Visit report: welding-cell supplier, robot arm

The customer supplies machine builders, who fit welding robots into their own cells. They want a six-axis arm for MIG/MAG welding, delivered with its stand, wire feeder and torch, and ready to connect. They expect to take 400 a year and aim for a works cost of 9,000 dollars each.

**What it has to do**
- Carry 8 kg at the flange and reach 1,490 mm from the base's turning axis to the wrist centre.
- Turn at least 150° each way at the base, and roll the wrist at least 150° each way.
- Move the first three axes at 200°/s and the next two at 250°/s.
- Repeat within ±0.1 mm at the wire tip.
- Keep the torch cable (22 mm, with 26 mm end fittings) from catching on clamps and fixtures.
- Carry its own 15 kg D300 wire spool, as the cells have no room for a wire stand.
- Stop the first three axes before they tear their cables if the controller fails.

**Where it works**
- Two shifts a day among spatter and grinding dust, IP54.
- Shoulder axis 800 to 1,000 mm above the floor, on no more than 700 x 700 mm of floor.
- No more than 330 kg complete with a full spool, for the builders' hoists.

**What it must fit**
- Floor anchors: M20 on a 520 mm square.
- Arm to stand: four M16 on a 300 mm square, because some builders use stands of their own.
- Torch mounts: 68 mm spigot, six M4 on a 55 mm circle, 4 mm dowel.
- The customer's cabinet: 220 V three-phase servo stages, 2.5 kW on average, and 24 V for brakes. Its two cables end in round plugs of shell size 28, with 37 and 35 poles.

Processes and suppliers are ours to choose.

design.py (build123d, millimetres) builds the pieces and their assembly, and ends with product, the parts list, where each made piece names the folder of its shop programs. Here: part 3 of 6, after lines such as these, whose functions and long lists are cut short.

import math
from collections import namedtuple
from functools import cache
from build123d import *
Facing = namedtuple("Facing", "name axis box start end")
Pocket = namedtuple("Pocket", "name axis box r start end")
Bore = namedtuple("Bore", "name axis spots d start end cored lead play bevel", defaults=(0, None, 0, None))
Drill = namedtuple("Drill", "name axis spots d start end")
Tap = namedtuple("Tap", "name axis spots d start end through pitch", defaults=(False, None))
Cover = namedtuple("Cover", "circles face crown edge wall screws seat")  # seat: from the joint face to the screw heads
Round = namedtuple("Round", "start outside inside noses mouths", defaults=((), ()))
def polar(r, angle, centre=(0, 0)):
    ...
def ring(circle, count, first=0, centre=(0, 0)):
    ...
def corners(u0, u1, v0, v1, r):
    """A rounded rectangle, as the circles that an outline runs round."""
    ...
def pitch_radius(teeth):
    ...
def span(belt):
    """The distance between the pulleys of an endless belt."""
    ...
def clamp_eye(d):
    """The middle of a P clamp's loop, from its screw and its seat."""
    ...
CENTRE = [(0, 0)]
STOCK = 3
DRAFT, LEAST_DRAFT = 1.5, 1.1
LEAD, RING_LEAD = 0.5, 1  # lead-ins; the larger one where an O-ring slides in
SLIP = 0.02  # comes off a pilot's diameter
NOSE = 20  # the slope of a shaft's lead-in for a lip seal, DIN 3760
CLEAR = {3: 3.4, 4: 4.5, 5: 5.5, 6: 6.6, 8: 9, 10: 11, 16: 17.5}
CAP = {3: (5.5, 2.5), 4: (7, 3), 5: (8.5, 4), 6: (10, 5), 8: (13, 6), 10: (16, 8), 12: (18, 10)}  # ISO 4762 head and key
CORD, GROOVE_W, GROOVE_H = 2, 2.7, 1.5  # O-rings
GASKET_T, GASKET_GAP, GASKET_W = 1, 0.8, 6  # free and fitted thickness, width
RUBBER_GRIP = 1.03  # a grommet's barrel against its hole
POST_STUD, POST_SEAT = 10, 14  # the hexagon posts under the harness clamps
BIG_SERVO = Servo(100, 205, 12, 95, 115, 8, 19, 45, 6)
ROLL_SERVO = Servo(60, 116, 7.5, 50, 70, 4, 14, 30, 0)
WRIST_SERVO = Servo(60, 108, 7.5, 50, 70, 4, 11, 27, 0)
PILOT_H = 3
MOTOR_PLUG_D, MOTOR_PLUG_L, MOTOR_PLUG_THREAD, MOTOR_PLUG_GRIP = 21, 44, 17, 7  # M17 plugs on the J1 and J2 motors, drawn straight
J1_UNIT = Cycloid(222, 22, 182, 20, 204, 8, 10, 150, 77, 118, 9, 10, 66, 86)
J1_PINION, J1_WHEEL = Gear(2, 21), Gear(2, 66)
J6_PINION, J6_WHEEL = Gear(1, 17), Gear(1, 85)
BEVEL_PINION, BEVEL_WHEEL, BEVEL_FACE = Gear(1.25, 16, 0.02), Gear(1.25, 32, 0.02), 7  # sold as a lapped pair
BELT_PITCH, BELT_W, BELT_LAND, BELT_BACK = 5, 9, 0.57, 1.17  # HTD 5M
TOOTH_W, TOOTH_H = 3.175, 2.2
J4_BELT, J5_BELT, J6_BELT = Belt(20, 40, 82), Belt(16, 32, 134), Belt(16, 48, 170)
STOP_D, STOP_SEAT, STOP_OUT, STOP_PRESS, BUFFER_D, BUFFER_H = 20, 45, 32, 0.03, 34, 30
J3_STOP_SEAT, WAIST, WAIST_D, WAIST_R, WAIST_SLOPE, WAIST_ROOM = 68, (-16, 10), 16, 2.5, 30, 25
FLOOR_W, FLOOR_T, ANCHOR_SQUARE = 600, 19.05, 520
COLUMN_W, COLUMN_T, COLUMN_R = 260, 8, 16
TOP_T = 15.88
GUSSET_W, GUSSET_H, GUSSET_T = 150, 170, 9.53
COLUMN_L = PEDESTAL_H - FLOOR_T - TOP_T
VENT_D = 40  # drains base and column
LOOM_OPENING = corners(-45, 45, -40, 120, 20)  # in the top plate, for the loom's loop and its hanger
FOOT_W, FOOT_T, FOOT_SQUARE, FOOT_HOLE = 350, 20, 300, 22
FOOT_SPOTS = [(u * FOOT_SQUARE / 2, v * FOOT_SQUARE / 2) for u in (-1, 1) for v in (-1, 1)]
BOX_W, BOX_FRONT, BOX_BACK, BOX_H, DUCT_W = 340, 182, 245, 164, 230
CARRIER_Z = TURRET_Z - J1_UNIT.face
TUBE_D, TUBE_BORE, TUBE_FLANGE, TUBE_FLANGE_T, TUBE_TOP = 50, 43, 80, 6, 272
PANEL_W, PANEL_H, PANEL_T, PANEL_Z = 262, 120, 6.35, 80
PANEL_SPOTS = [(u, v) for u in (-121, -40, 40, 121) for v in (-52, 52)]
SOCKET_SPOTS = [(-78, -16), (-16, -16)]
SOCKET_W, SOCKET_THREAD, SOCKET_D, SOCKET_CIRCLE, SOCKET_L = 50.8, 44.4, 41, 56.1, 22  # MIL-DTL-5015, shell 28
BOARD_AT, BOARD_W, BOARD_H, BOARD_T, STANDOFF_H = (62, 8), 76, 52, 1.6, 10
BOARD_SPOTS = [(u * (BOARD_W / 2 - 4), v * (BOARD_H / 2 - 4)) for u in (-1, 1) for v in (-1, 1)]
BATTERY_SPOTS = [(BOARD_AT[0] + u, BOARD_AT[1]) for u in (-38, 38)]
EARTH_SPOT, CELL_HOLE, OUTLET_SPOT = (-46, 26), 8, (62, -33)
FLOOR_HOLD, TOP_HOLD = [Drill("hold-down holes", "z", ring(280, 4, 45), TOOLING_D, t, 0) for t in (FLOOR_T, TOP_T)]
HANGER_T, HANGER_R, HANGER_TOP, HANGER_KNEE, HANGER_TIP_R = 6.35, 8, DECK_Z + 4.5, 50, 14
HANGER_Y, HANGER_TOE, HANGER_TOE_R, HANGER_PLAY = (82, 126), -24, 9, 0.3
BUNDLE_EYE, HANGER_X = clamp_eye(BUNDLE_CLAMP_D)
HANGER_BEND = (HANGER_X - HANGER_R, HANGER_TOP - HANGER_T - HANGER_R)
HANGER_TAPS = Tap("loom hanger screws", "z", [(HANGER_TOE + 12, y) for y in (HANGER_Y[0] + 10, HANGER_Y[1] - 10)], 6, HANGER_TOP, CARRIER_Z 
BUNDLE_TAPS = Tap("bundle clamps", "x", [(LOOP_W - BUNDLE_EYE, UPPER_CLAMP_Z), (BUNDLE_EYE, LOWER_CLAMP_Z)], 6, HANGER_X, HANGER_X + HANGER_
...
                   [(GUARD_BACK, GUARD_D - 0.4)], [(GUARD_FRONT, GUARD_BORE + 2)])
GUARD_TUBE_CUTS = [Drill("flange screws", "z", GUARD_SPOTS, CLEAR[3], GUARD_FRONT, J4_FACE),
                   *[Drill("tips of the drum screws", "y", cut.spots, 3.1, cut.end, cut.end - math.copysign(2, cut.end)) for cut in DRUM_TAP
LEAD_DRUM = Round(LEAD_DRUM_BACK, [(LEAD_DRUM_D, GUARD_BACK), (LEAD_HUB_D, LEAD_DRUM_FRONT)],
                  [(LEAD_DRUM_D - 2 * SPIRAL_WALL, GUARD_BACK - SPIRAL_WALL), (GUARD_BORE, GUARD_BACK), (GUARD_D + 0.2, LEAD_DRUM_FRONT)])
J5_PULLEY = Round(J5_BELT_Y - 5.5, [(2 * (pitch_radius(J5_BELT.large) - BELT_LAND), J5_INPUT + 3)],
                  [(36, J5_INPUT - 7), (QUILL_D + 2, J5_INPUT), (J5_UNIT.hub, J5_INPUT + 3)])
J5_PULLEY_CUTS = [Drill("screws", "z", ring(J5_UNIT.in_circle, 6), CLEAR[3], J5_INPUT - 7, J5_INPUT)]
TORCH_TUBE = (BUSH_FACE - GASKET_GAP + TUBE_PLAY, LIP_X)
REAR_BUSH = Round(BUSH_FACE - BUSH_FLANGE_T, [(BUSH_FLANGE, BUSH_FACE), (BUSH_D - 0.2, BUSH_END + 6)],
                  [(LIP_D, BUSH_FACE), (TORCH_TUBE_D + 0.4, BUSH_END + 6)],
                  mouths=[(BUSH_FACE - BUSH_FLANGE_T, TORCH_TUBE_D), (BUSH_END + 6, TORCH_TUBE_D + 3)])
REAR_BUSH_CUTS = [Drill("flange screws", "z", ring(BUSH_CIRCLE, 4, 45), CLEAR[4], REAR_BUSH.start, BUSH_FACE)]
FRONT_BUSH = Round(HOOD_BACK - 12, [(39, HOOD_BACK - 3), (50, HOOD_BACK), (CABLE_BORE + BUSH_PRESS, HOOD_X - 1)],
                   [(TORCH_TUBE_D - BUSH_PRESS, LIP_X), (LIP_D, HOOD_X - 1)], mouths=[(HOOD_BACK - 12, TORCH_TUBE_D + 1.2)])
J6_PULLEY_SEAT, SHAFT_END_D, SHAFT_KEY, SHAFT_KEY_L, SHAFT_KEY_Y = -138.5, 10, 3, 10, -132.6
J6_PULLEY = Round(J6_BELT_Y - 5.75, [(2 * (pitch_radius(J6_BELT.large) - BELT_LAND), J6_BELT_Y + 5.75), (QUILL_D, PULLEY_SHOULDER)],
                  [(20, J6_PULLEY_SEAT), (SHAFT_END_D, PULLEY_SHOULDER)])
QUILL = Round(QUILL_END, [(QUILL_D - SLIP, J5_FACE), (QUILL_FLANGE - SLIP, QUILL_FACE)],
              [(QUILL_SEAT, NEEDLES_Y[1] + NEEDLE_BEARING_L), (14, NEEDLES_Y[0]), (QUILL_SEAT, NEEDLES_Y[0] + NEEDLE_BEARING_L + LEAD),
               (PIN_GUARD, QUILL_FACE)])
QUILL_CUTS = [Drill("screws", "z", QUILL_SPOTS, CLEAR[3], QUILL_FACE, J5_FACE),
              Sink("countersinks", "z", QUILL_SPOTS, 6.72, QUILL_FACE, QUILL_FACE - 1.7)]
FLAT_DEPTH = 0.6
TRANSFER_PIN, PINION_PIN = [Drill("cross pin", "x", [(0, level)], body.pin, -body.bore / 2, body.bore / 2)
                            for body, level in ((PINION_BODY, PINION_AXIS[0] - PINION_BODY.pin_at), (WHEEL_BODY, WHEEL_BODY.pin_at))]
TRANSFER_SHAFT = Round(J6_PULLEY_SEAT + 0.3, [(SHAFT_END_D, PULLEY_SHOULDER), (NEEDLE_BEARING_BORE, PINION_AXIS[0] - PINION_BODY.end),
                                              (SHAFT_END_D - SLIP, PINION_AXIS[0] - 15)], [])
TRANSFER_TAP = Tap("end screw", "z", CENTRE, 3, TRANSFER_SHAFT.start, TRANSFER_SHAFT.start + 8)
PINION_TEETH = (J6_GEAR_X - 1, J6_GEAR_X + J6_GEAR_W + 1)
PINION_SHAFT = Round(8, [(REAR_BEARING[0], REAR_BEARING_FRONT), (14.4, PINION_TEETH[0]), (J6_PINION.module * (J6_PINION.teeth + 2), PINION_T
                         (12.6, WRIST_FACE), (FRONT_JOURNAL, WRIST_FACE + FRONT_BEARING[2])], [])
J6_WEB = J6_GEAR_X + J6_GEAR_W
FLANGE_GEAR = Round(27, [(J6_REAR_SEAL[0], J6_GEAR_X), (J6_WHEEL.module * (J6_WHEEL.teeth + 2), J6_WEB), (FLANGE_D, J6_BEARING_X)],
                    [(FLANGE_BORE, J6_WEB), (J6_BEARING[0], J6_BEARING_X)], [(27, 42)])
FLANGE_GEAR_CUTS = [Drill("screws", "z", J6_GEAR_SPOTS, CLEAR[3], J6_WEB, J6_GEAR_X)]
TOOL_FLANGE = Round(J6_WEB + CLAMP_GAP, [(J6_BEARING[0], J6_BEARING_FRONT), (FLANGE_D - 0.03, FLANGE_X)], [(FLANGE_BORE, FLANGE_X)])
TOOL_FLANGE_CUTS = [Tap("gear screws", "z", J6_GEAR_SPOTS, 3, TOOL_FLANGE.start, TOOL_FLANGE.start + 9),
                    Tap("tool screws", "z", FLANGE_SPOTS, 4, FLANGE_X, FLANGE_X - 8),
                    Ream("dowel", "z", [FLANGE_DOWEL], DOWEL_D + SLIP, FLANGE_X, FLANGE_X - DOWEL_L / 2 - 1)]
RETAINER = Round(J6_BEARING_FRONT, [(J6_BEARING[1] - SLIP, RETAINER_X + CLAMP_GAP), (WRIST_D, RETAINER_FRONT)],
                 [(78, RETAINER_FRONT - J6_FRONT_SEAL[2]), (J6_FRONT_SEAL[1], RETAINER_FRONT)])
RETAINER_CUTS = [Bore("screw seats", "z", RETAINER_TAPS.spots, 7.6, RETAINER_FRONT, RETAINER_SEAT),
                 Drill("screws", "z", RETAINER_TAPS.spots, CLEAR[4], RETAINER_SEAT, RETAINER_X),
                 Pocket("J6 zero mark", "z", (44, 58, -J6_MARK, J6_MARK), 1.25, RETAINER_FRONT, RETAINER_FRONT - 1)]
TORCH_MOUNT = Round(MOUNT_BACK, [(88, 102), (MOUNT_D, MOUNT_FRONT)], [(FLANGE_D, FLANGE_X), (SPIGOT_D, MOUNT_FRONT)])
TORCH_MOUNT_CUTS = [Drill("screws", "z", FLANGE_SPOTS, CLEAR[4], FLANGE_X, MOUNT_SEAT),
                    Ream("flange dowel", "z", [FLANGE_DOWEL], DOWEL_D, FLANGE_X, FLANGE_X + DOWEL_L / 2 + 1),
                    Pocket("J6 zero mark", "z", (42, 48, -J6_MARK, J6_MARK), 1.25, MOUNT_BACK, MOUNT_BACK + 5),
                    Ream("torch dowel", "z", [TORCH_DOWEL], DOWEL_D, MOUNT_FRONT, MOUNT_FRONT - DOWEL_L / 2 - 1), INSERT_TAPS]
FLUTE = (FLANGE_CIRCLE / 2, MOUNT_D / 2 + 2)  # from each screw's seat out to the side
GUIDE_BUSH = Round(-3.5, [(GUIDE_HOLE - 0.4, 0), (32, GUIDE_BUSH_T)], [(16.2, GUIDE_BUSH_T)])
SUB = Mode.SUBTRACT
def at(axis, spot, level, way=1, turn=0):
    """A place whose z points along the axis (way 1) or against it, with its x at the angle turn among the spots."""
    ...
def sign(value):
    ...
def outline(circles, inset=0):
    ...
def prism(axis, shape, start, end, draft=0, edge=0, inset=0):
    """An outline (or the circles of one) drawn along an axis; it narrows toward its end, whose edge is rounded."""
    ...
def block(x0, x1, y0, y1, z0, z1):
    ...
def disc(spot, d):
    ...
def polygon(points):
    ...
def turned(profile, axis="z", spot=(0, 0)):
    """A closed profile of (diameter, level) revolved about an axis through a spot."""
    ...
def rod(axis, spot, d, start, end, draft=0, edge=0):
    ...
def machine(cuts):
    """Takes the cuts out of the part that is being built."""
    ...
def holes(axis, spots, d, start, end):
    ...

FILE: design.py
# ---------------------------------------------------------------- cast covers
def scallops(cover):
    """For each screw, the outline of a recess that is open to the cover's side."""
    edge, r = outline(cover.circles).outer_wire(), CAP[cover.screws.d][0] / 2 + 1.5
    nearest = [edge.closest_points(Vertex(*spot, 0))[0] for spot in cover.screws.spots]
    return [[(u, v, r), (2 * p.X - u, 2 * p.Y - v, r + 2)] for (u, v), p in zip(cover.screws.spots, nearest)]


def cover_outside(cover):
    axis, way = cover.screws.axis, sign(cover.crown - cover.face)
    with BuildPart() as part:
        add(prism(axis, cover.circles, cover.face - way * STOCK, cover.crown, DRAFT, cover.edge))
        add([prism(axis, circles, cover.crown + way, cover.face + way * (cover.seat + 2), 2, inset=-1) for circles in scallops(cover)], mode=SUB)
    return part.part


def cover_room(cover):
    axis, way = cover.screws.axis, sign(cover.crown - cover.face)
    with BuildPart() as part:
        add(prism(axis, cover.circles, cover.face - way * STOCK, cover.crown - way * cover.wall, DRAFT, cover.edge - cover.wall, cover.wall))
        add([prism(axis, circles, cover.crown, cover.face - way * (STOCK + 1), inset=-cover.wall) for circles in scallops(cover)], mode=SUB)
    return part.part


def cover_cuts(cover, longer=0):
    way, box, screws = sign(cover.crown - cover.face), outline(cover.circles).bounding_box(), cover.screws
    return [Facing("joint face", screws.axis, (box.min.X - 1, box.max.X + 1, box.min.Y - 1 - longer, box.max.Y + 1), cover.face - way * STOCK,
                   cover.face),
            Drill("screw holes", screws.axis, screws.spots, CLEAR[screws.d], cover.face, cover.face + way * (cover.seat + 2)),
            Bore("screw seats", screws.axis, screws.spots, CAP[screws.d][0] + 2, cover.face + way * (cover.seat + 2), cover.face + way * cover.seat)]


BELT_COVER = Cover(BELT_CASE, BARREL_BACK, BELT_COVER_X, 22, COVER_WALL, BELT_COVER_TAPS, 10)
HARNESS_COVER = Cover(HARNESS_BOX, HARNESS_BOX_Y, HARNESS_COVER_Y, 14, COVER_WALL, HARNESS_COVER_TAPS, 10)
BEAM_COVER = Cover(BEAM, BEAM_FACE, BEAM_COVER_Y, 12, 4, BEAM_COVER_TAPS, 7)
BELT_COVER_CUTS = cover_cuts(BELT_COVER) + [
    Bore("tube bush face", "x", [J4_AXIS], BUSH_FLANGE + 2, BELT_COVER_X, BUSH_FACE),
    Bore("tube bush seat", "x", [J4_AXIS], BUSH_D, BUSH_FACE, BUSH_END + 1, 0, BUSH_FACE),
    BUSH_TAPS]
SPOUT_NOTCH = Pocket("notch for the trunks", "y", (SPOUT[0] - NOTCH_W / 2, SPOUT[0] + NOTCH_W / 2, SPOUT_Z - 12, SPOUT_Z + NOTCH_L + 13), 9,
                     HARNESS_BOX_Y, NOTCH_FLOOR)
HARNESS_COVER_CUTS = cover_cuts(HARNESS_COVER, 30) + [SPOUT_NOTCH]


@cache
def belt_cover_room():
    return cover_room(BELT_COVER) - rod("x", J4_AXIS, BUSH_FLANGE + 8, BUSH_FACE, BUSH_END, 5)


def make_belt_cover():
    with BuildPart() as part:
        add(cover_outside(BELT_COVER))
        add(belt_cover_room(), mode=SUB)
        machine(BELT_COVER_CUTS)
    return part.part


@cache
def harness_cover_outside():
    crest, (low, high) = HARNESS_COVER_Y - SPOUT_PROUD, SPOUT_SLOPE
    with BuildPart() as part:
        add(prism("y", corners(SPOUT[0] - SPOUT_W / 2, SPOUT[0] + SPOUT_W / 2, SPOUT_Z, high + 12, 4), HARNESS_BOX_Y + STOCK, crest, DRAFT, 2))
        add(prism("x", polygon([(crest, low), (crest + 2 * SPOUT_PROUD, 2 * high - low), (crest - 1, 2 * high - low), (crest - 1, low)]), 0, 300), mode=SUB)
        add(cover_outside(HARNESS_COVER))
    return part.part


@cache
def harness_cover_room():
    half = NOTCH_W / 2 - STOCK
    notch = block(SPOUT[0] - half, SPOUT[0] + half, HARNESS_BOX_Y + STOCK, NOTCH_FLOOR + STOCK, SPOUT_Z - 1, SPOUT_Z + NOTCH_L + 10)
    return cover_room(HARNESS_COVER) + (notch & harness_cover_outside())


def make_harness_cover():
    with BuildPart() as part:
        add(harness_cover_outside())
        add(harness_cover_room(), mode=SUB)
        machine(HARNESS_COVER_CUTS)
    return part.part


def make_forearm_cover():
    with BuildPart() as part:
        add(cover_outside(BEAM_COVER))
        add(cover_room(BEAM_COVER), mode=SUB)
        machine(cover_cuts(BEAM_COVER))
    return part.part


def gasket_flat(cover):
    """A band round the cover's edge, with an ear at each screw."""
    spots, d = cover.screws.spots, CLEAR[cover.screws.d]
    window = outline(cover.circles, GASKET_W).cut(*[disc(spot, d + 7) for spot in spots]).face().outer_wire().offset_2d(-2).offset_2d(2)
    return Face(outline(cover.circles).outer_wire(), [window, *[disc(spot, d).outer_wire() for spot in spots]])


def make_belt_cover_gasket():
    with BuildPart() as part:
        extrude(gasket_flat(BELT_COVER), GASKET_T, dir=(0, 0, 1))
    return part.part


def make_harness_cover_gasket():
    with BuildPart() as part:
        extrude(gasket_flat(HARNESS_COVER), GASKET_T, dir=(0, 0, 1))
    return part.part


def make_forearm_cover_gasket():
    with BuildPart() as part:
        extrude(gasket_flat(BEAM_COVER), GASKET_T, dir=(0, 0, 1))
    return part.part


# ================================================================ turned pieces and gears
def contour(start, steps, inside=False, noses=()):
    """The profile of a row of steps, with a lead-in on each outside corner."""
    out, way, noses = [], 1 if inside else -1, dict(noses)
    for k, (d, end) in enumerate(steps):
        for level, beside, along in ((start, k - 1, 1), (end, k + 1, -1)):
            rise = (steps[beside][0] - d) * way if 0 <= beside < len(steps) else 9
            lead = min(LEAD, (end - start) / 3, 0.2 if d < 15 else LEAD)
            corner = [(d + 2 * lead * way, level), (d, level + lead * along)] if rise > 0 else [(d, level)]
            if 0 < rise < 3 * lead:  # a low step is all lead-in
                corner = [(d, level + along * rise / 2)]
            if rise > 0 and level in noses:
                corner = [(noses[level], level), (d, level + along * abs(d - noses[level]) / 2 / math.tan(math.radians(NOSE)))]
            out += corner[::along]
        start = end
    return out


def blank(size):
    inside = contour(size.start, size.inside, True, size.mouths) or [(0, size.start), (0, size.outside[-1][1])]
    return turned(contour(size.start, size.outside, noses=size.noses) + inside[::-1])


def flank(gear, teeth=None):
    """Half of a tooth space of involute teeth, as (radius, angle from the middle of the space)."""
    z = teeth or gear.teeth
    pitch, pressure = gear.module * z / 2, math.radians(20)
    base, root, tip = pitch * math.cos(pressure), pitch - 1.25 * gear.module, pitch + 1.15 * gear.module
    involute = lambda r: math.tan(a := math.acos(min(base / r, 1))) - a
    half = (math.pi / 2 + gear.backlash) / z - involute(pitch)
    low = max(base, root + 0.25 * gear.module)
    return [(r, math.degrees(half + involute(r))) for r in (root, low, (low + tip) / 2, tip)]


def tooth_spaces(gear, start, end):
    root, low, middle, tip = flank(gear)
    side = lambda p, way: polar(p[0], way * p[1])
    space = Face(Wire([Edge.make_line(side(root, -1), side(low, -1)), Edge.make_three_point_arc(*[side(p, -1) for p in (low, middle, tip)]),
                       Edge.make_line(side(tip, -1), side(tip, 1)), Edge.make_three_point_arc(*[side(p, 1) for p in (tip, middle, low)]),
                       Edge.make_line(side(low, 1), side(root, 1)), Edge.make_line(side(root, 1), side(root, -1))]))
    tool = prism("z", space, start, end)
    return [tool.rotate(Axis.Z, 360 * (k + 0.5) / gear.teeth) for k in range(gear.teeth)]


def groove_radius(teeth):
    """To the centre of the round bottom of a pulley's groove."""
    return pitch_radius(teeth) - BELT_LAND - TOOTH_H + TOOTH_W / 2


def belt_grooves(teeth, start, end):
    tool = prism("z", [(groove_radius(teeth), 0, TOOTH_W / 2), (groove_radius(teeth) + 2, 0, TOOTH_W / 2)], start, end)
    return [tool.rotate(Axis.Z, 360 * k / teeth) for k in range(teeth)]


def keyway(bore, key, start, end):
    return block(0, bore / 2 + KEYWAY_DEPTH[key], -key / 2, key / 2, start, end)


def make_cable_tube():
    with BuildPart() as part:
        add(blank(CABLE_TUBE))
        add(washer(TUBE_D - 2 * GROOVE_H, TUBE_D + 2, TUBE_RING_Z - GROOVE_W / 2, TUBE_RING_Z + GROOVE_W / 2), mode=SUB)
        machine(CABLE_TUBE_CUTS)
    return part.part


def make_stop_pin():
    with BuildPart() as part:
        add(blank(STOP_PIN))
        machine([STOP_PIN_TAP])
    return part.part


def make_j3_stop_pin():
    (low, high), depth = WAIST, (STOP_D - WAIST_D) / 2
    run = depth / math.tan(math.radians(WAIST_SLOPE))
    with BuildPart() as part:
        add(blank(J3_STOP_PIN))
        with BuildSketch(Plane.XZ) as waist:
            Polygon((WAIST_D / 2, low + run), (WAIST_D / 2 + 2 * depth, low - run), (WAIST_D / 2 + 2 * depth, high + run), (WAIST_D / 2, high - run),
                    align=None)
            fillet(waist.vertices().group_by(Axis.X)[0], WAIST_R)
        revolve(axis=Axis.Z, mode=SUB)
        machine([STOP_PIN_TAP])
    return part.part


def make_centre_gear():
    with BuildPart() as part:
        add(blank(CENTRE_GEAR))
        machine(CENTRE_GEAR_CUTS)
        add(tooth_spaces(J1_WHEEL, J1_GEAR_Z, J1_GEAR_TOP), mode=SUB)
    return part.part


def make_j1_pinion():
    with BuildPart() as part:
        add(blank(MOTOR_PINION))
        add(keyway(BIG_SERVO.shaft, BIG_SERVO.key, MOTOR_PINION.start, J1_MOTOR_Z), mode=SUB)
        add(tooth_spaces(J1_PINION, MOTOR_PINION.start, MOTOR_PINION.outside[0][1]), mode=SUB)
    return part.part


def make_j4_pulley():
    with BuildPart() as part:
        add(blank(J4_PULLEY))
        machine(J4_PULLEY_CUTS)
        add(belt_grooves(J4_BELT.large, *J4_PULLEY_TEETH), mode=SUB)
    return part.part


def make_j5_pulley():
    with BuildPart() as part:
        add(blank(J5_PULLEY))
        machine(J5_PULLEY_CUTS)
        add(belt_grooves(J5_BELT.large, J5_PULLEY.start, J5_PULLEY.outside[0][1]), mode=SUB)
    return part.part


def make_j6_pulley():
    with BuildPart() as part:
        add(blank(J6_PULLEY))
        add(keyway(SHAFT_END_D, SHAFT_KEY, J6_PULLEY.start, QUILL_END), mode=SUB)
        add(belt_grooves(J6_BELT.large, J6_PULLEY.start, J6_PULLEY.outside[0][1]), mode=SUB)
    return part.part


def make_quill():
    with BuildPart() as part:
        add(blank(QUILL))
        machine(QUILL_CUTS)
    return part.part


KEY_SEAT = SHAFT_END_D / 2 - 1.8


def make_transfer_shaft():
    with BuildPart() as part:
        add(blank(TRANSFER_SHAFT))
        machine([TRANSFER_TAP, TRANSFER_PIN])
        with BuildSketch(Plane.YZ.offset(-KEY_SEAT)):
            with Locations((0, SHAFT_KEY_Y)):
                SlotOverall(SHAFT_KEY_L, SHAFT_KEY, rotation=90)
        extrude(amount=-SHAFT_KEY, mode=SUB)
    return part.part


def make_j6_pinion_shaft():
    with BuildPart() as part:
        add(blank(PINION_SHAFT))
        machine([PINION_PIN])
        add(tooth_spaces(J6_PINION, *PINION_TEETH), mode=SUB)
    return part.part


def make_j6_gear():
    with BuildPart() as part:
        add(blank(FLANGE_GEAR))
        machine(FLANGE_GEAR_CUTS)
        add(tooth_spaces(J6_WHEEL, J6_GEAR_X, J6_WEB), mode=SUB)
    return part.part


def make_tool_flange():
    with BuildPart() as part:
        add(blank(TOOL_FLANGE))
        machine(TOOL_FLANGE_CUTS)
    return part.part


def make_j6_bearing_housing():
    with BuildPart() as part:
        add(prism("x", WRIST_END, WRIST_FACE, RETAINER_X))
        machine(BEARING_HOUSING_CUTS)
    return part.part


def make_j6_retainer():
    with BuildPart() as part:
        add(blank(RETAINER))
        machine(RETAINER_CUTS)
    return part.part


def make_torch_mount():
    with BuildPart() as part:
        add(blank(TORCH_MOUNT))
        machine(TORCH_MOUNT_CUTS)
        with BuildSketch(Plane.XY.offset(MOUNT_SEAT)):
            with PolarLocations(sum(FLUTE) / 2, len(FLANGE_SPOTS), FLANGE_TURN):
                SlotCenterToCenter(FLUTE[1] - FLUTE[0], FLUTE_W)
        extrude(amount=MOUNT_FRONT - MOUNT_SEAT, mode=SUB)
    return part.part


def make_guide_bush():
    with BuildPart() as part:
        add(blank(GUIDE_BUSH))
    return part.part


def make_guard_tube():
    with BuildPart() as part:
        add(blank(GUARD_TUBE))
        machine(GUARD_TUBE_CUTS)
    return part.part


def make_rear_tube_bush():
    with BuildPart() as part:
        add(blank(REAR_BUSH))
        machine(REAR_BUSH_CUTS)
    return part.part


def make_front_tube_bush():
    with BuildPart() as part:
        add(blank(FRONT_BUSH))
    return part.part


def make_conduit_clamp():
    with BuildPart() as part:
        extrude(outline(HALF_CLAMP), HALF_CLAMP_T, dir=(0, 0, 1))
        machine(HALF_CLAMP_CUTS)
    return part.part


# ================================================================ the spiral of J4's leads
def make_lead_drum():
    with BuildPart() as part:
        add(blank(LEAD_DRUM))
        machine([*LEAD_DRUM_CUTS, DRUM_TIE_HOLES, *DRUM_TAPS])
    return part.part


def make_lead_case():
    with BuildPart() as part:
        add(prism("z", LEAD_CASE, SPIRAL_BACK, LEAD_CASE_FRONT))
        machine(LEAD_CASE_CUTS)
    return part.part


def lead_case_lid_flat():
    return pierced(outline(LEAD_CASE), (CENTRE, LEAD_CASE_EYE), (LEAD_CASE_SPOTS, CLEAR[6]))


def make_lead_case_lid():
    with BuildPart() as part:
        extrude(lead_case_lid_flat(), SPIRAL_WALL, dir=(0, 0, 1))
    return part.part


# ================================================================ plate and tube
def make_torch_tube():
    with BuildPart() as part:
        with BuildSketch(Plane.XY.offset(TORCH_TUBE[0])):
            Circle(TORCH_TUBE_D / 2)
            Circle(TORCH_TUBE_D / 2 - TORCH_TUBE_WALL, mode=SUB)
        extrude(amount=TORCH_TUBE[1] - TORCH_TUBE[0])
    return part.part


def pierced(shape, *sets):
    """A flat outline less sets of (spots, diameter)."""
    return Face(shape.outer_wire(), [Wire.make_circle(d / 2, Plane((*spot, 0))) for spots, d in sets for spot in spots])


def square(w, h, r):
    return outline(corners(-w / 2, w / 2, -h / 2, h / 2, r))


def floor_plate_flat():
    return pierced(square(FLOOR_W, FLOOR_W, 20), (ring(ANCHOR_SQUARE * math.sqrt(2), 4, 45), FOOT_HOLE), (CENTRE, VENT_D))

def make_floor_plate():
    with BuildPart() as part:
        extrude(floor_plate_flat(), FLOOR_T, dir=(0, 0, 1))
        machine([FLOOR_HOLD])
    return part.part


def top_plate_flat():
    plate = pierced(outline(corners(-FOOT_W / 2, FOOT_W / 2, -FOOT_W / 2, BOX_BACK, 10)), (FOOT_SPOTS, CLEAR[16]))
    return Face(plate.outer_wire(), [*plate.inner_wires(), outline(LOOM_OPENING).outer_wire()])


def make_top_plate():
    with BuildPart() as part:
        extrude(top_plate_flat(), TOP_T, dir=(0, 0, 1))
        machine([TOP_HOLD, TOP_DOWELS, TOP_STRAP])
    return part.part


def gusset_flat():
    return polygon([(14, 0), (GUSSET_W, 0), (GUSSET_W, 20), (20, GUSSET_H), (0, GUSSET_H), (0, 14)])


def make_gusset():
    with BuildPart() as part:
        extrude(gusset_flat(), GUSSET_T, dir=(0, 0, 1))
    return part.part


def make_column():
    with BuildPart() as part:
        with BuildSketch():
            RectangleRounded(COLUMN_W, COLUMN_W, COLUMN_R)
            RectangleRounded(COLUMN_W - 2 * COLUMN_T, COLUMN_W - 2 * COLUMN_T, COLUMN_R - COLUMN_T, mode=SUB)
        extrude(amount=COLUMN_L)
    return part.part


SOCKET_SCREWS = [spot for centre in SOCKET_SPOTS for spot in ring(SOCKET_CIRCLE, 4, 45, centre)]
STANDOFF_SPOTS = [(BOARD_AT[0] + u, BOARD_AT[1] + v) for u, v in BOARD_SPOTS]
PANEL_THREADS = [Tap("sockets, battery box and standoffs", "z", SOCKET_SCREWS + BATTERY_SPOTS + STANDOFF_SPOTS, 3, PANEL_T, 0, True),
                 Tap("earth", "z", [EARTH_SPOT], 5, PANEL_T, 0, True), Tap("grease outlet", "z", [OUTLET_SPOT], 10, PANEL_T, 0, True, 1)]


def connector_plate_flat():
    return pierced(square(PANEL_W, PANEL_H, 5), (PANEL_SPOTS, CLEAR[5]), (SOCKET_SPOTS, SOCKET_D + 0.5), ([BOARD_AT], CELL_HOLE))


def make_connector_plate():
    with BuildPart() as part:
        extrude(connector_plate_flat(), PANEL_T, dir=(0, 0, 1))
        machine(PANEL_THREADS)
    return part.part


def plate_gasket_flat():
    window = outline([(u, v - PANEL_Z, r) for u, v, r in PANEL_WINDOW])
    return Face(square(PANEL_W, PANEL_H, 5).outer_wire(), [window.outer_wire(), *[disc(spot, CLEAR[5]).outer_wire() for spot in PANEL_SPOTS]])


def make_connector_plate_gasket():
    with BuildPart() as part:
        extrude(plate_gasket_flat(), GASKET_T, dir=(0, 0, 1))
    return part.part


def motor_plate_flat(shape):
    slots = [outline([(-PLATE_TRAVEL, v, CLEAR[4] / 2), (PLATE_TRAVEL, v, CLEAR[4] / 2)]).outer_wire() for v in (-PLATE_EAR, PLATE_EAR)]
    return Face(shape.outer_wire(), [*slots, Wire.make_circle(ROLL_SERVO.pilot / 2 + 0.2)])


def make_motor_plate():
    with BuildPart() as part:
        extrude(motor_plate_flat(outline(PLATE)), PLATE_T, dir=(0, 0, 1))
        machine([PLATE_TAPS])
    return part.part


def make_j4_motor_plate():
    with BuildPart() as part:
        extrude(motor_plate_flat(disc((0, 0), ROUND_PLATE_D)), PLATE_T, dir=(0, 0, 1))
        machine([PLATE_TAPS])
    return part.part


def shell(size):
    """Width and height of a connector with two rows of poles."""
    return 2 * (size.pitch + SHELL_WALL), size.poles / 2 * size.pitch + 2 * SHELL_WALL


def junction_plate_flat():
    windows = [square(w + 0.4, h + 2.2, 0.4).moved(Pos(*spot)) for (w, h), spot in zip(map(shell, CONNECTORS.values()), JUNCTION_SPOTS)]
    return Face(outline(JUNCTION_PLATE).outer_wire(), [hole.outer_wire() for hole in windows + [disc(spot, CLEAR[4]) for spot in JUNCTION_SCREWS]])


def make_junction_plate():
    with BuildPart() as part:
        extrude(junction_plate_flat(), JUNCTION_T, dir=(0, 0, 1))
    return part.part


def fold(centre, r, thick, first):
    """The section of a right-angle bend, from the angle first anticlockwise."""
    arcs = [Edge.make_three_point_arc(*[polar(radius, first + a, centre) for a in (0, 45, 90)]) for radius in (r, r + thick)]
    return Face(Wire(arcs + [Edge.make_line(polar(r, first + a, centre), polar(r + thick, first + a, centre)) for a in (0, 90)]))


CHANNEL_TOP = CHANNEL_W / 2 - CHANNEL_T - CHANNEL_R  # half the flat top


def make_feeder_bracket():
    (x0, deep), (x1, shallow), low = *CHANNEL_SIDE, FEEDER_Z - CHANNEL_R
    with BuildPart() as part:
        add(prism("z", corners(CHANNEL_BACK, CHANNEL_FRONT, CHANNEL_Y - CHANNEL_TOP, CHANNEL_Y + CHANNEL_TOP, 8), FEEDER_Z, FEEDER_BASE))
        for way, first in ((1, 0), (-1, 90)):
            add(prism("x", fold((CHANNEL_Y + way * CHANNEL_TOP, low), CHANNEL_R, CHANNEL_T, first), x1, x0))
            add(prism("y", polygon([(x1, low), (x1, FEEDER_Z - shallow), (x0, FEEDER_Z - deep), (x0, low)]),
                      CHANNEL_Y + way * (CHANNEL_W / 2 - CHANNEL_T), CHANNEL_Y + way * CHANNEL_W / 2))
        holes("z", FEEDER_TAPS.spots + FEEDER_SPOTS, CLEAR[8], FEEDER_Z, FEEDER_BASE)
    return part.part


def make_spool_bracket():
    bend = (SPOOL_PLATE_OUT + ARM_PLATE_R, GUIDE_Z - ARM_PLATE_T - ARM_PLATE_R)
    with BuildPart() as part:
        add(prism("y", polygon(SPOOL_PLATE), SPOOL_PAD_Y, SPOOL_PLATE_OUT))
        add(prism("x", fold(bend, ARM_PLATE_R, ARM_PLATE_T, 90), *GUIDE_X))
        add(block(*GUIDE_X, bend[0], GUIDE_Y, GUIDE_Z - ARM_PLATE_T, GUIDE_Z))
        holes("y", SPOOL_TAPS.spots, CLEAR[8], SPOOL_PAD_Y, SPOOL_PLATE_OUT)
        holes("y", [SPOOL], CLEAR[16], SPOOL_PAD_Y, SPOOL_PLATE_OUT)
        holes("z", [GUIDE], GUIDE_HOLE, GUIDE_Z - ARM_PLATE_T, GUIDE_Z)
    return part.part


def hanger_leg():
    (front, back), top = HANGER_Y, HANGER_BEND[1]
    return outline([(back, top, 0), (front, top, 0), (front, HANGER_KNEE, 0), (*BUNDLE_TAPS.spots[1], HANGER_TIP_R), (back, HANGER_KNEE, 0)])


def hanger_flange():
    (front, back), r = HANGER_Y, HANGER_TOE_R
    shape = outline([(HANGER_BEND[0], front, 0), (HANGER_BEND[0], back, 0), (HANGER_TOE + r, back - r, r), (HANGER_TOE + r, front + r, r)])
    return pierced(shape, (HANGER_TAPS.spots, CLEAR[6]))


def make_loom_hanger():
    with BuildPart() as part:
        add(prism("x", hanger_leg(), HANGER_X, HANGER_X + HANGER_T))
        add(prism("y", fold(HANGER_BEND, HANGER_R, HANGER_T, 0), *HANGER_Y))
        add(prism("z", hanger_flange(), HANGER_TOP - HANGER_T, HANGER_TOP))
        machine([BUNDLE_TAPS])
    return part.part


def make_battery_board():
    with BuildPart() as part:
        extrude(pierced(square(BOARD_W, BOARD_H, 2), (BOARD_SPOTS, 3.2)), BOARD_T, dir=(0, 0, 1))
    return part.part


# ================================================================ bought parts
def washer(bore, d, start, end):
    return turned([(bore, start), (d, start), (d, end), (bore, end)])


def hexagon(flats, start, end):
    return prism("z", polygon(ring(flats / math.cos(math.radians(30)), 6)), start, end)


@cache
def make_cap_screw(d, length):
    head, key = CAP[d]
    with BuildPart() as part:
        add(turned([(0, -length), (d - 0.8, -length), (d, 0.4 - length), (d, 0), (head, 0), (head, 0.9 * d), (head - 0.18 * d, d), (0, d)]))
        add(hexagon(key, 0.45 * d, d), mode=SUB)
    return part.part


@cache
def make_set_screw(d, length):
    with BuildPart() as part:
        add(turned([(0, -length), (0.7 * d, -length), (d, 0.15 * d - length), (d, 0), (0, 0)]))
        add(hexagon(d / 2, -0.4 * d, 0), mode=SUB)
    return part.part


def make_countersunk_screw():
    with BuildPart() as part:
        add(turned([(0, -10), (3, -10), (3, -1.86), (6.72, 0), (0, 0)]))
        add(hexagon(2, -1.3, 0), mode=SUB)
    return part.part


def make_foot_bolt():
    with BuildPart() as part:
        add(hexagon(24, 0, 10))
        add(rod("z", (0, 0), 16, 0, -70))
    return part.part


def make_nut(height=14.8):
    with BuildPart() as part:
        add(hexagon(24, 0, height) & turned([(16, 0), (24, 0), (28, 1.5), (28, height - 1.5), (24, height), (16, height)]))
    return part.part


def make_lock_nut():
    with BuildPart() as part:
        add(hexagon(10, 0, 7) & turned([(6, 0), (10, 0), (12, 0.8), (12, 4.4), (10, 5.2), (9.4, 5.2), (8, 7), (6, 7)]))
    return part.part


def make_case_stud():
    with BuildPart() as part:
        add(rod("z", (0, 0), 6, 0, -CASE_STUD_L))
    return part.part


def make_ring(bore, d, width):
    """A washer, spacer or buffer."""
    with BuildPart() as part:
        add(washer(bore, d, 0, width))
    return part.part


def make_bearing_ring(size, outer):
    bore, d, width = size
    with BuildPart() as part:
        add(washer(bore + (d - bore) * 0.36, d, 0, width) if outer else washer(bore, bore + (d - bore) * 0.33, 0, width))
    return part.part


def make_lip_seal(size):
    bore, d, w = size
    lip = [(bore + 0.44 * w, 0), (bore + 0.41 * w, 0.28 * w), (bore, 0.72 * w), (bore + 0.46 * w, 0.95 * w), (bore + 0.7 * w, 0.88 * w),
           (bore + 0.6 * w, 0.28 * w)]
    with BuildPart() as part:
        add(turned([*lip, (d - 3.6, 0.28 * w), (d - 3.6, w), (d, w), (d, 0)]))
    return part.part


def make_o_ring(bore):
    with BuildPart() as part:
        Torus((bore + CORD) / 2, CORD / 2)
    return part.part


def make_dowel(d, length):
    with BuildPart() as part:
        add(turned([(0, 0), (0.8 * d, 0), (d, 0.1 * d), (d, length - 0.1 * d), (0.8 * d, length), (0, length)]))
    return part.part


def make_needle_bearing_cup():
    with BuildPart() as cup:
        Cylinder(NEEDLE_BEARING_OD / 2, NEEDLE_BEARING_L)
        fillet(cup.edges().filter_by(GeomType.CIRCLE), 0.8 * NEEDLE_BEARING_WALL)  # drawn and rolled over
        Cylinder(NEEDLE_BEARING_OD / 2 - NEEDLE_BEARING_WALL, NEEDLE_BEARING_L - 2 * NEEDLE_BEARING_WALL, mode=Mode.SUBTRACT)
        Cylinder(NEEDLE_BEARING_BORE / 2 + 0.2 * NEEDLE_BEARING_NEEDLE, NEEDLE_BEARING_L, mode=Mode.SUBTRACT)  # the lips keep the cage in
    return Pos(0, 0, NEEDLE_BEARING_L / 2) * cup.part


def make_needle_bearing_needles():
    middle, room = (NEEDLE_BEARING_BORE + NEEDLE_BEARING_NEEDLE) / 2, NEEDLE_BEARING_L - 2 * NEEDLE_BEARING_WALL
    with BuildPart() as needles:
        Cylinder(middle + 0.25 * NEEDLE_BEARING_NEEDLE, room - 0.2)  # the cage
        Cylinder(middle - 0.2 * NEEDLE_BEARING_NEEDLE, room, mode=Mode.SUBTRACT)
        with PolarLocations(middle, NEEDLE_BEARING_N):
            Cylinder(NEEDLE_BEARING_NEEDLE / 2 - 0.01, room - 0.4 * NEEDLE_BEARING_NEEDLE - 0.6)
    return Pos(0, 0, NEEDLE_BEARING_L / 2) * needles.part


def make_quill_seal():
    """The slim sealing ring that is sold for the bores of needle bearings; its lip looks toward +z."""
    bore, d, w = QUILL_SEAL
    with BuildPart() as part:
        add(turned([(bore + 1.2, 0), (bore + 1.2, 0.3 * w), (bore, 0.8 * w), (bore + 0.8, 0.9 * w), (d - 1.8, 0.35 * w), (d - 1.4, w), (d, w), (d, 0)]))
    return part.part


def make_parallel_key_key():
    with BuildPart() as key:
        with BuildSketch():
            SlotOverall(SHAFT_KEY_L, SHAFT_KEY)
        extrude(amount=SHAFT_KEY)
        chamfer(key.faces().sort_by(Axis.Z)[0].edges() + key.faces().sort_by(Axis.Z)[-1].edges(), 0.2)
    return key.part


CROSSED_ROLLER_BEARING_D = 60  # bore
CROSSED_ROLLER_BEARING_OD = 90  # outer diameter
CROSSED_ROLLER_BEARING_B = 13  # width
CROSSED_ROLLER_BEARING_PITCH = 74.2  # rollers' circle
CROSSED_ROLLER_BEARING_ROLLER = 4.9  # roller diameter, about
CROSSED_ROLLER_BEARING_SEAM = 90  # diameter at which the split shows


def make_crossed_roller_bearing_outer_ring():
    p, h, c = CROSSED_ROLLER_BEARING_PITCH / 2, CROSSED_ROLLER_BEARING_ROLLER * 0.707, CROSSED_ROLLER_BEARING_B / 2
    with BuildPart() as ring:
        with BuildSketch(Plane.XZ):
            with BuildLine():  # the V is the rollers' track
                Polyline((p + 0.25, 0), (CROSSED_ROLLER_BEARING_OD / 2, 0), (CROSSED_ROLLER_BEARING_OD / 2, CROSSED_ROLLER_BEARING_B),
                         (p + 0.25, CROSSED_ROLLER_BEARING_B), (p + 0.25, c + h), (p + 0.25 + h, c), (p + 0.25, c - h), close=True)
            make_face()
        revolve(axis=Axis.Z)
        chamfer(ring.edges().filter_by(GeomType.CIRCLE).group_by(SortBy.RADIUS)[-1], CROSSED_ROLLER_BEARING_B * 0.05)
        with BuildSketch(Plane.XZ):  # the seam, if this is the split ring
            with Locations((CROSSED_ROLLER_BEARING_SEAM / 2, c)):
                Rectangle(0.8, CROSSED_ROLLER_BEARING_B * 0.04)
        revolve(axis=Axis.Z, mode=Mode.SUBTRACT)
    return ring.part


def make_crossed_roller_bearing_inner_ring():
    p, h, c = CROSSED_ROLLER_BEARING_PITCH / 2, CROSSED_ROLLER_BEARING_ROLLER * 0.707, CROSSED_ROLLER_BEARING_B / 2
    with BuildPart() as ring:
        with BuildSketch(Plane.XZ):
            with BuildLine():  # the row of crossed rollers is drawn as one ridge on this ring
                Polyline((CROSSED_ROLLER_BEARING_D / 2, 0), (p - 0.25, 0), (p - 0.25, c - h), (p, c - h), (p + h, c), (p, c + h), (p - 0.25, c + h),
                         (p - 0.25, CROSSED_ROLLER_BEARING_B), (CROSSED_ROLLER_BEARING_D / 2, CROSSED_ROLLER_BEARING_B), close=True)
            make_face()
        revolve(axis=Axis.Z)
        chamfer(ring.edges().filter_by(GeomType.CIRCLE).group_by(SortBy.RADIUS)[0], CROSSED_ROLLER_BEARING_B * 0.05)
        with BuildSketch(Plane.XZ):  # the seam, if this is the split ring
            with Locations((CROSSED_ROLLER_BEARING_SEAM / 2, c)):
                Rectangle(0.8, CROSSED_ROLLER_BEARING_B * 0.04)
        revolve(axis=Axis.Z, mode=Mode.SUBTRACT)
    return ring.part


def make_grease_outlet():
    """A bulkhead union: hose tail inside, cap outside."""
    with BuildPart() as part:
        add(turned([(0, 15), (12, 15), (13, 14), (13, 1), (10, 1), (10, -8), (7, -8), (7, -22), (5, -22), (5, 10), (0, 10)]))
        add(hexagon(14, 0, 5) - rod("z", (0, 0), 5, 0, 5))
    return part.part


def make_grease_plug():
    with BuildPart() as part:
        add(turned([(0, -8), (10, -8), (10, 0), (14, 0), (14, 3), (0, 3)]))
        add(hexagon(5, -2, 3), mode=SUB)
    return part.part


def servo_cap(size):
    """Where the encoder's cap begins."""
    return round(0.18 * size.length) - size.length


def make_servo_case(size):
    """Flange face on z = 0, body toward -z: stator, brake and encoder cap with its two sockets."""
    half, cap, bore = size.frame / 2, servo_cap(size), 0.56 * size.frame
    notch = size.circle / math.sqrt(8) - CAP[size.screw][0] / 2 - 1.5
    with BuildPart() as part:
        add(prism("z", square(size.frame, size.frame, 0.06 * size.frame), 0, cap))
        add(prism("z", corners(2 - half, half - 9, 2 - half, half - 2, 0.2 * size.frame), cap, -size.length, 2, 3))
        holes("z", ring(size.circle, 4, 45), CLEAR[size.screw], 0, -size.flange)
        add([prism("z", corners(notch, size.frame, notch, size.frame, CAP[size.screw][0] / 2), -size.flange, -size.length - 1).rotate(Axis.Z, 90 * k)
             for k in range(4)], mode=SUB)
        seam = square(3 * half, 3 * half, 1) - square(size.frame - 1.2, size.frame - 1.2, 1)
        add([prism("z", seam, level, level + 1) for level in (-size.flange - 8, cap + 0.2 * size.length)], mode=SUB)  # end shield and brake
        add([rod("z", (0, 0), 0.17 * size.frame, 0, -12).moved(place) for place in servo_sockets(size)])
        add(rod("z", (0, 0), size.pilot - SLIP, 0, PILOT_H))
        add(turned([(0, PILOT_H), (size.shaft + 6.1, PILOT_H), (size.shaft + 6.1, -19), (bore + 1, -19), (bore + 1, 8 - size.length),
                    (0, 8 - size.length)]), mode=SUB)
    return part.part


def servo_sockets(size):
    """The mouths of the power and the encoder socket on the +x side; a wrist motor has glands on its end, and leads of its own."""
    if size == WRIST_SERVO:
        return [at("z", (way * 0.12 * size.frame - 3, 0), -size.length - 5, -1) for way in (-1, 1)]
    return [at("x", (way * 0.15 * size.frame, (servo_cap(size) - size.length) / 2), size.frame / 2) for way in (-1, 1)]


def make_motor_plug():
    """Its fluted nut screws onto the motor's socket, whose mouth is at z = 0."""
    d, thread, grip = MOTOR_PLUG_D, MOTOR_PLUG_THREAD, MOTOR_PLUG_GRIP
    with BuildPart() as part:
        add(turned([(0, 0), (thread, 0), (thread, -grip), (d, -grip), (d, 10), (d - 3, 11), (d - 3, MOTOR_PLUG_L - 12), (d - 1, MOTOR_PLUG_L - 11),
                    (d - 1, MOTOR_PLUG_L - 3), (d - 6, MOTOR_PLUG_L), (0, MOTOR_PLUG_L)]))
        holes("z", ring(d + 2, 10), 3, -grip, 11)
    return part.part


def make_servo_rotor(size):
    """Shaft, magnet rotor, brake disc and encoder disc; the shaft has a key and an end thread, or a flat."""
    cap, d, neck = servo_cap(size), 0.56 * size.frame, size.shaft + 6
    collar, brake = COLLAR_L if size.key else PILOT_H, cap + 0.2 * size.length
    with BuildPart() as part:
        add(turned([(0, size.reach), (size.shaft - 1, size.reach), (size.shaft, size.reach - LEAD), (size.shaft, collar), (neck, collar),
                    (neck, -19.3), (d, -19.3), (d, brake),
                    (neck, brake), (neck, cap + 14), (d, cap + 14), (d, cap + 10), (8, cap + 10), (8, cap - 4), (d - 6, cap - 4), (d - 6, cap - 6),
                    (0, cap - 6)]))
        if size.key:
            add(prism("x", [(0, 12, size.key / 2), (0, size.reach - 6, size.key / 2)], 0, size.shaft / 2 + 2.5))
            holes("z", CENTRE, 6, size.reach, size.reach - 16)
        else:
            add(block(size.shaft / 2 - FLAT_DEPTH, size.shaft, -9, 9, collar + 2, size.reach), mode=SUB)
    return part.part


def make_cycloid_case(size):
    """The pin ring: its flange seats on z = 0, its spigot goes toward -z."""
    groove = [(size.spigot - SLIP, -7), (size.spigot - 2 * GROOVE_H, -7), (size.spigot - 2 * GROOVE_H, -7 - GROOVE_W),
              (size.spigot - SLIP, -7 - GROOVE_W)]
    with BuildPart() as part:
        add(turned([(size.carrier + 0.2, -size.depth), (size.carrier + 0.2, size.face - 7), (size.spigot, size.face - 7), (size.spigot, size.thick),
                    (size.flange - 2, size.thick), (size.flange, size.thick - 1),
                    (size.flange, 0), (size.spigot - SLIP, 0), *groove, (size.spigot - SLIP, 1 - size.depth), (size.spigot - 2, -size.depth)]))
        holes("z", ring(size.circle, size.count), CLEAR[size.screw], 0, size.thick)
    return part.part


def make_cycloid_carrier(size):
    with BuildPart() as part:
        add(turned([(size.bore, 2 - size.depth), (size.carrier - SLIP, 2 - size.depth), (size.carrier - SLIP, size.face - LEAD),
                    (size.carrier - 1, size.face), (size.bore, size.face)]))
        add(washer(size.ring + CORD - GROOVE_W, size.ring + CORD + GROOVE_W, size.face - GROOVE_H, size.face), mode=SUB)
        holes("z", ring(size.out_circle, size.out_count), size.out_screw, size.face, size.face - 2 * size.out_screw)
    return part.part


INPUT_STEM = 38


def make_input_gear(motor):
    """Sits on the motor's shaft; z = 0 is the motor's flange face."""
    with BuildPart() as part:
        add(blank(Round(COLLAR_L + 1, [(INPUT_SEAL[0], motor.reach + 4), (22, motor.reach + INPUT_STEM)],
                        [(motor.shaft, motor.reach), (CLEAR[6], motor.reach + INPUT_STEM)], [(COLLAR_L + 1, 32), (motor.reach + 4, 32)])))
        add(keyway(motor.shaft, motor.key, 0, motor.reach), mode=SUB)
    return part.part


def make_j1_input_sleeve():
    with BuildPart() as part:
        add(blank(Round(CARRIER_Z + 40, [(J1_UNIT.bore - 0.2, J1_GEAR_Z - 11), (96, J1_GEAR_Z), (J1_BEARING[0], J1_BEARING_Z + J1_BEARING[2])],
                        [(TUBE_D + 3, J1_BEARING_Z + J1_BEARING[2])])))
        holes("z", J1_GEAR_SPOTS, 5, J1_GEAR_Z, J1_GEAR_Z - 11)
    return part.part


def make_wave_housing(size):
    """z = 0 is the output face; the housing seats on its back, round a pilot."""
    with BuildPart() as part:
        add(blank(Round(-size.length - size.nose, [(size.pilot - SLIP, -size.length), (size.body, -size.thick - 0.2)],
                        [(size.bore + 9.2, -size.thick - 0.2)])))
        holes("z", ring(size.circle, size.count, 22.5), size.screw, -size.length, 2.2 * size.screw - size.length)
    return part.part


def make_wave_output(size, bore, screw, centre_spots):
    with BuildPart() as part:
        add(blank(Round(-size.thick, [(size.out - SLIP, 0)], [(bore, 0)])))
        holes("z", size.out_spots, screw, 0, -size.thick)
        holes("z", centre_spots, 3, 0, -8)
    return part.part


def make_wave_input(size):
    with BuildPart() as part:
        add(blank(Round(-size.end, [(size.hub - SLIP, -size.length - size.nose - 0.3), (size.bore + 9, -size.thick - 0.3)],
                        [(size.bore, -size.thick - 0.3)])))
        holes("z", ring(size.in_circle, 6), size.in_screw, -size.end, -size.length - size.nose - 0.3)
    return part.part


def make_motor_pulley(teeth, bore):
    """Flanged, with the belt centred on z = 0 and the hub toward -z."""
    d, face = 2 * (pitch_radius(teeth) - BELT_LAND), BELT_W / 2 + 0.6
    with BuildPart() as part:
        add(turned([(bore, -face - 1 - SMALL_PULLEY_HUB), (bore + 11, -face - 1 - SMALL_PULLEY_HUB), (bore + 11, -face - 1), (d + 5, -face - 1),
                    (d + 5, -face), (d, -face), (d, face), (d + 5, face), (d + 5, face + 1), (bore, face + 1)]))
        add(belt_grooves(teeth, -face, face), mode=SUB)
        holes("x", [(0, PULLEY_SCREW_Z)], 4, 0, bore)
    return part.part


PULLEY_SCREW_Z = -BELT_W / 2 - 1.6 - SMALL_PULLEY_HUB / 2


def belt_lie(belt, lag):
    """Radii, slant and length of the runs, and how far along the first tooth lies, for a belt whose line of centres lies at the angle lag from a groove of its large pulley."""
    r1, r2 = pitch_radius(belt.small), pitch_radius(belt.large)
    slant = math.asin((r1 - r2) / span(belt))
    run = span(belt) * math.cos(slant)
    return r1, r2, slant, run, (run + r2 * (math.pi / 2 - slant + math.radians(lag))) % BELT_PITCH


def pulley_turn(belt, heading, joint=0):
    r1, r2, slant, run, first = belt_lie(belt, heading + joint)
    return heading + math.degrees(math.pi / 2 - slant - first / r1)


def make_belt(belt, lag):
    r1, r2, slant, run, first = belt_lie(belt, lag)

    def along(s, h):
        s %= belt.teeth * BELT_PITCH
        wrap = r2 * (math.pi - 2 * slant)
        if s < run:
            return (r1 + h) * math.sin(slant) + s * math.cos(slant), (r1 + h) * math.cos(slant) - s * math.sin(slant)
        if s < run + wrap:
            return polar(r2 + h, math.degrees(math.pi / 2 - slant - (s - run) / r2), (span(belt), 0))
        if s < 2 * run + wrap:
            return span(belt) + (r2 + h) * math.sin(slant) - (s - run - wrap) * math.cos(slant), -(r2
                    + h) * math.cos(slant) - (s - run - wrap) * math.sin(slant)
        return polar(r1 + h, math.degrees(slant - math.pi / 2 - (s - 2 * run - wrap) / r1))

    tooth = [(-1.5, 0), (-0.85, 1.85), (0.85, 1.85), (1.5, 0)]
    inside = Wire.make_polygon([along(first + k * BELT_PITCH + u, -BELT_LAND - h) for k in range(belt.teeth) for u, h in tooth])
    with BuildPart() as part:
        extrude(Face(outline([(0, 0, r1 + BELT_BACK), (span(belt), 0, r2 + BELT_BACK)]).outer_wire(), [inside]).moved(Pos(0, 0, -BELT_W / 2)), BELT_W,
                dir=(0, 0, 1))
    return part.part


def make_bevel_gear(gear, mate, body, phase):
    """Straight teeth; the apex is the origin, the hub lies toward +z with its pin hole along x."""
    cone, length = math.atan2(gear.teeth, mate.teeth), gear.module * math.hypot(gear.teeth, mate.teeth) / 2
    toe, virtual = 1 - BEVEL_FACE / length, gear.teeth / math.cos(cone)
    heel = lambda h, f=1: (f * (length * math.sin(cone) + h * math.cos(cone)), f * (length * math.cos(cone) - h * math.sin(cone)))
    crown = [(2 * r, z) for r, z in (heel(-1.6 * gear.module, toe), heel(gear.module, toe), heel(gear.module))]
    side = [(r * math.cos(math.radians(a)) - gear.module * virtual / 2, r * math.sin(math.radians(a))) for r, a in flank(gear, virtual)]
    section = [Vector(heel(h)[0], w, heel(h)[1]) for h, w in side + [(h, -w) for h, w in side[::-1]]]
    space = Solid.make_loft([Wire.make_polygon([p * f for p in section]) for f in (toe - 0.05, 1.1)], True)
    with BuildPart() as part:
        add(turned([(body.bore, crown[0][1]), *crown, (body.back_d, body.back), (body.hub, body.back), (body.hub, body.end), (body.bore, body.end)]))
        add([space.rotate(Axis.Z, 360 * (k + phase) / gear.teeth) for k in range(gear.teeth)], mode=SUB)
        holes("x", [(0, body.pin_at)], body.pin, body.hub, -body.hub)
    return part.part


def make_socket(pins):
    with BuildPart() as part:
        add(prism("z", square(SOCKET_W, SOCKET_W, 4), 0, 3))
        add(turned([(0, -SOCKET_L), (SOCKET_D, -SOCKET_L), (SOCKET_D, 1), (SOCKET_THREAD, 1), (SOCKET_THREAD, 22), (SOCKET_D - 2, 22),
                    (SOCKET_D - 2, 6), (0, 6)]))
        add(block(-2, 2, SOCKET_D / 2 - 3, SOCKET_D / 2, 6, 22))  # the key
        add([rod("z", spot, 1.6, 6, 15) for spot in ring(30, pins - 19) + ring(20, 12) + ring(10, 6) + CENTRE])
        holes("z", ring(SOCKET_CIRCLE, 4, 45), 3.7, 0, 3)
    return part.part


def make_battery_box():
    """For one cell of size C, 26.2 x 50, which is changed from outside under the lid."""
    with BuildPart() as part:
        add(prism("z", square(86, 16, 4), 0, 3))
        add(prism("z", square(64, 34, 4), 0, 32, 1, 2))
        add(prism("z", square(70, 40, 1) - square(62, 32, 4), 20, 21), mode=SUB)  # the lid's seam
        holes("z", [(u - BOARD_AT[0], 0) for u, v in BATTERY_SPOTS], CLEAR[3], 0, 3)
    return part.part


def make_standoff():
    with BuildPart() as part:
        add(hexagon(5.5, 0, STANDOFF_H))
        add(rod("z", (0, 0), 3, 0, -6))
        holes("z", CENTRE, 3, STANDOFF_H, 3)
    return part.part


def plug_nose(size, play):
    """The part of a plug that enters its socket; the place of its keyway is its coding."""
    w, h = [side - 2 * SHELL_WALL - play for side in shell(size)]
    return (square(w, h, 0.3) - square(2, 1 + play, 0.1).moved(Pos(w / 2, 2.5 * (size.code - 1.5)))).face()


def make_panel_socket(size):
    """Goes through the plate from behind, until two ears spring out on the plate's front, z = 0."""
    w, h = shell(size)
    ear = polygon([(h / 2 + u, z) for u, z in ((-0.5, 9.5), (-0.5, 8), (0, 8), (0.8, 0.1), (1.7, 0.1), (0.8, 9.5))])
    with BuildPart() as part:
        add(prism("z", square(w, h, 0.5), SHELL_BACK, SHELL_MOUTH))
        add([prism("z", square(w, h + 2, 0.5), -JUNCTION_T, -0.2), prism("z", square(w, h + 6, 0.5), -JUNCTION_T - 2, -JUNCTION_T)])
        add([prism("x", ear, -2, 2).rotate(Axis.Z, turn) for turn in (0, 180)])
        add(prism("x", polygon([(h / 2, LATCH_Z), (h / 2 + 0.7, LATCH_Z), (h / 2, LATCH_Z + 2.5)]), -2, 2))  # the catch
        add(prism("z", plug_nose(size, 0), SHELL_FLOOR, SHELL_MOUTH), mode=SUB)
    return part.part


def make_loom_plug(size):
    w, h = shell(size)
    latch = [(0, PLUG_BACK), (0, PLUG_BACK - 2), (0.8, PLUG_BACK - 2), (0.8, LATCH_Z - 0.1), (0.1, LATCH_Z - 0.1), (0.8, LATCH_Z - 2),
             (1.8, LATCH_Z - 2), (1.8, PLUG_BACK)]
    with BuildPart() as part:
        add(prism("z", square(w, h, 0.5), SHELL_MOUTH, PLUG_BACK))
        add(prism("z", plug_nose(size, 0.2), SHELL_FLOOR + 0.3, SHELL_MOUTH))
        add(prism("x", polygon([(h / 2 + u, z) for u, z in latch]), -2, 2))
    return part.part

def make_harness_grommet():
    """Slit to each hole, so that it opens round the trunks and the earth lead; its two flanges take the spout between them."""
    half = HARNESS_BOX_Y - SPOUT[1]
    with BuildPart() as part:
        Box(RUBBER_GRIP * NOTCH_W, 2 * half, NOTCH_L, align=(Align.CENTER, Align.CENTER, Align.MIN))
        add([prism("z", corners(-NOTCH_W / 2 - 4, NOTCH_W / 2 + 4, back, half, 1), z, z + 3) for back, z in ((-half - 4, -3), (-10, NOTCH_L))])
        for u, v, d in ELBOW_LEADS:
            holes("z", [(GROMMET_SPREAD * u, v)], d, -3, NOTCH_L + 3)
            add(block(GROMMET_SPREAD * u - 0.1, GROMMET_SPREAD * u + 0.1, v, half, -3, NOTCH_L + 3), mode=SUB)
    return part.part


def make_wrist_plug_block():
    with BuildPart() as part:
        add(prism("y", corners(*WRIST_PLUGS, 3), J5_MOTOR_Y, J5_MOTOR_Y - WRIST_PLUGS_H, 0, 1))
        holes("y", WRIST_PLUG_TAPS.spots, CLEAR[4], J5_MOTOR_Y, J5_MOTOR_Y - WRIST_PLUGS_H)
    return part.part


def make_boot():
    with BuildPart() as part:
        add(turned([(22, -14), (BOOT_HOLE - 2, -14), (RUBBER_GRIP * BOOT_HOLE, -12), (RUBBER_GRIP * BOOT_HOLE, 0), (60, 0), (60, 8), (56, 10),
                    (56, 50), (48, 60), (0, 60), (0, 56), (46, 56), (50, 49), (50, 4), (22, 4)]))
        add([block(27, 30, -1.5, 1.5, 8, 48).rotate(Axis.Z, 45 + 90 * k) for k in range(4)])  # ribs
        add([rod("z", spot, 6, 58, 61.5, 0, 1) for spot in ring(36, 4, 45)])  # the heads of the cap's screws
        add(block(-30, -18, -12, 12, 14, 44), mode=SUB)
        add(block(-12, 12, -30, -18, 14, 44), mode=SUB)
    return part.part


def make_grommet(hole, length, bore, flange, lip=0):
    """Its flange lies on z = 0 and its barrel goes toward +z; a lip spreads behind the wall."""
    barrel = RUBBER_GRIP * hole
    end = [(hole + lip, length), (hole + lip, length + 1), (hole - 2, length + 3), (bore, length + 3)] if lip else [(hole - 1, length + 1),
            (bore, length + 1)]
    with BuildPart() as part:
        add(turned([(bore, -1), (bore + 3, -3), (flange, -3), (flange, 0), (barrel, 0), (barrel, length), *end]))
    return part.part


def make_spring_pin(body):
    """ISO 8752, as long as the gear's hub is wide; drawn as it sits in its hole, about its middle."""
    d, half, bore = body.pin, body.hub / 2, 0.6 * body.pin
    with BuildPart() as part:
        add(turned([(bore, -half), (0.8 * d, -half), (d, 0.5 - half), (d, half - 0.5), (0.8 * d, half), (bore, half)]))
        add(block(-0.15, 0.15, 0, -d, -half, half), mode=SUB)
    return part.part


def make_post(height):
    with BuildPart() as part:
        add(hexagon(10, 0, height))
        add(rod("z", (0, 0), 6, 0, -POST_STUD))
        holes("z", CENTRE, 6, height, height - 12)
    return part.part


LUG_T, STRAP_LUG_T = 0.8, 2


def make_earth_lug(screw, thick):
    """A ring terminal, with its barrel toward -y."""
    with BuildPart() as part:
        add(prism("z", [(0, 0, screw), (0, -2.6 * screw, screw / 2)], 0, thick))
        add(rod("y", (0, screw / 2), screw, -1.6 * screw, -3.4 * screw))
        holes("z", CENTRE, round(1.05 * screw, 1), 0, thick)
    return part.part


def make_cable_clamp(d):
    with BuildPart() as part:
        add(turned([(d, -7), (d + 4, -7), (d + 4, 7), (d, 7)], "y", clamp_eye(d)))
        add(block(-7, clamp_eye(d)[0], -6.5, 6.5, 0, 2))
        holes("z", CENTRE, CLEAR[6], 0, 2)
    return part.part


# the dress pack in its clamps, as two offsets from their middle and a diameter: welding cable, air hose, gas hose and control lead
WELDING_CABLE, AIR_HOSE, GAS_HOSE, CONTROL_LEAD = DRESS_PACK = [(0, -5.8, 17), (8.8, 4.5, 9), (0, 10.2, 8), (-9, 4.5, 8)]
TIE_W, TIE_T, TIE_GAP, TIE_BITE = 4.8, 1.3, 12, 0.2  # a tie bundles it on each side of a clamp
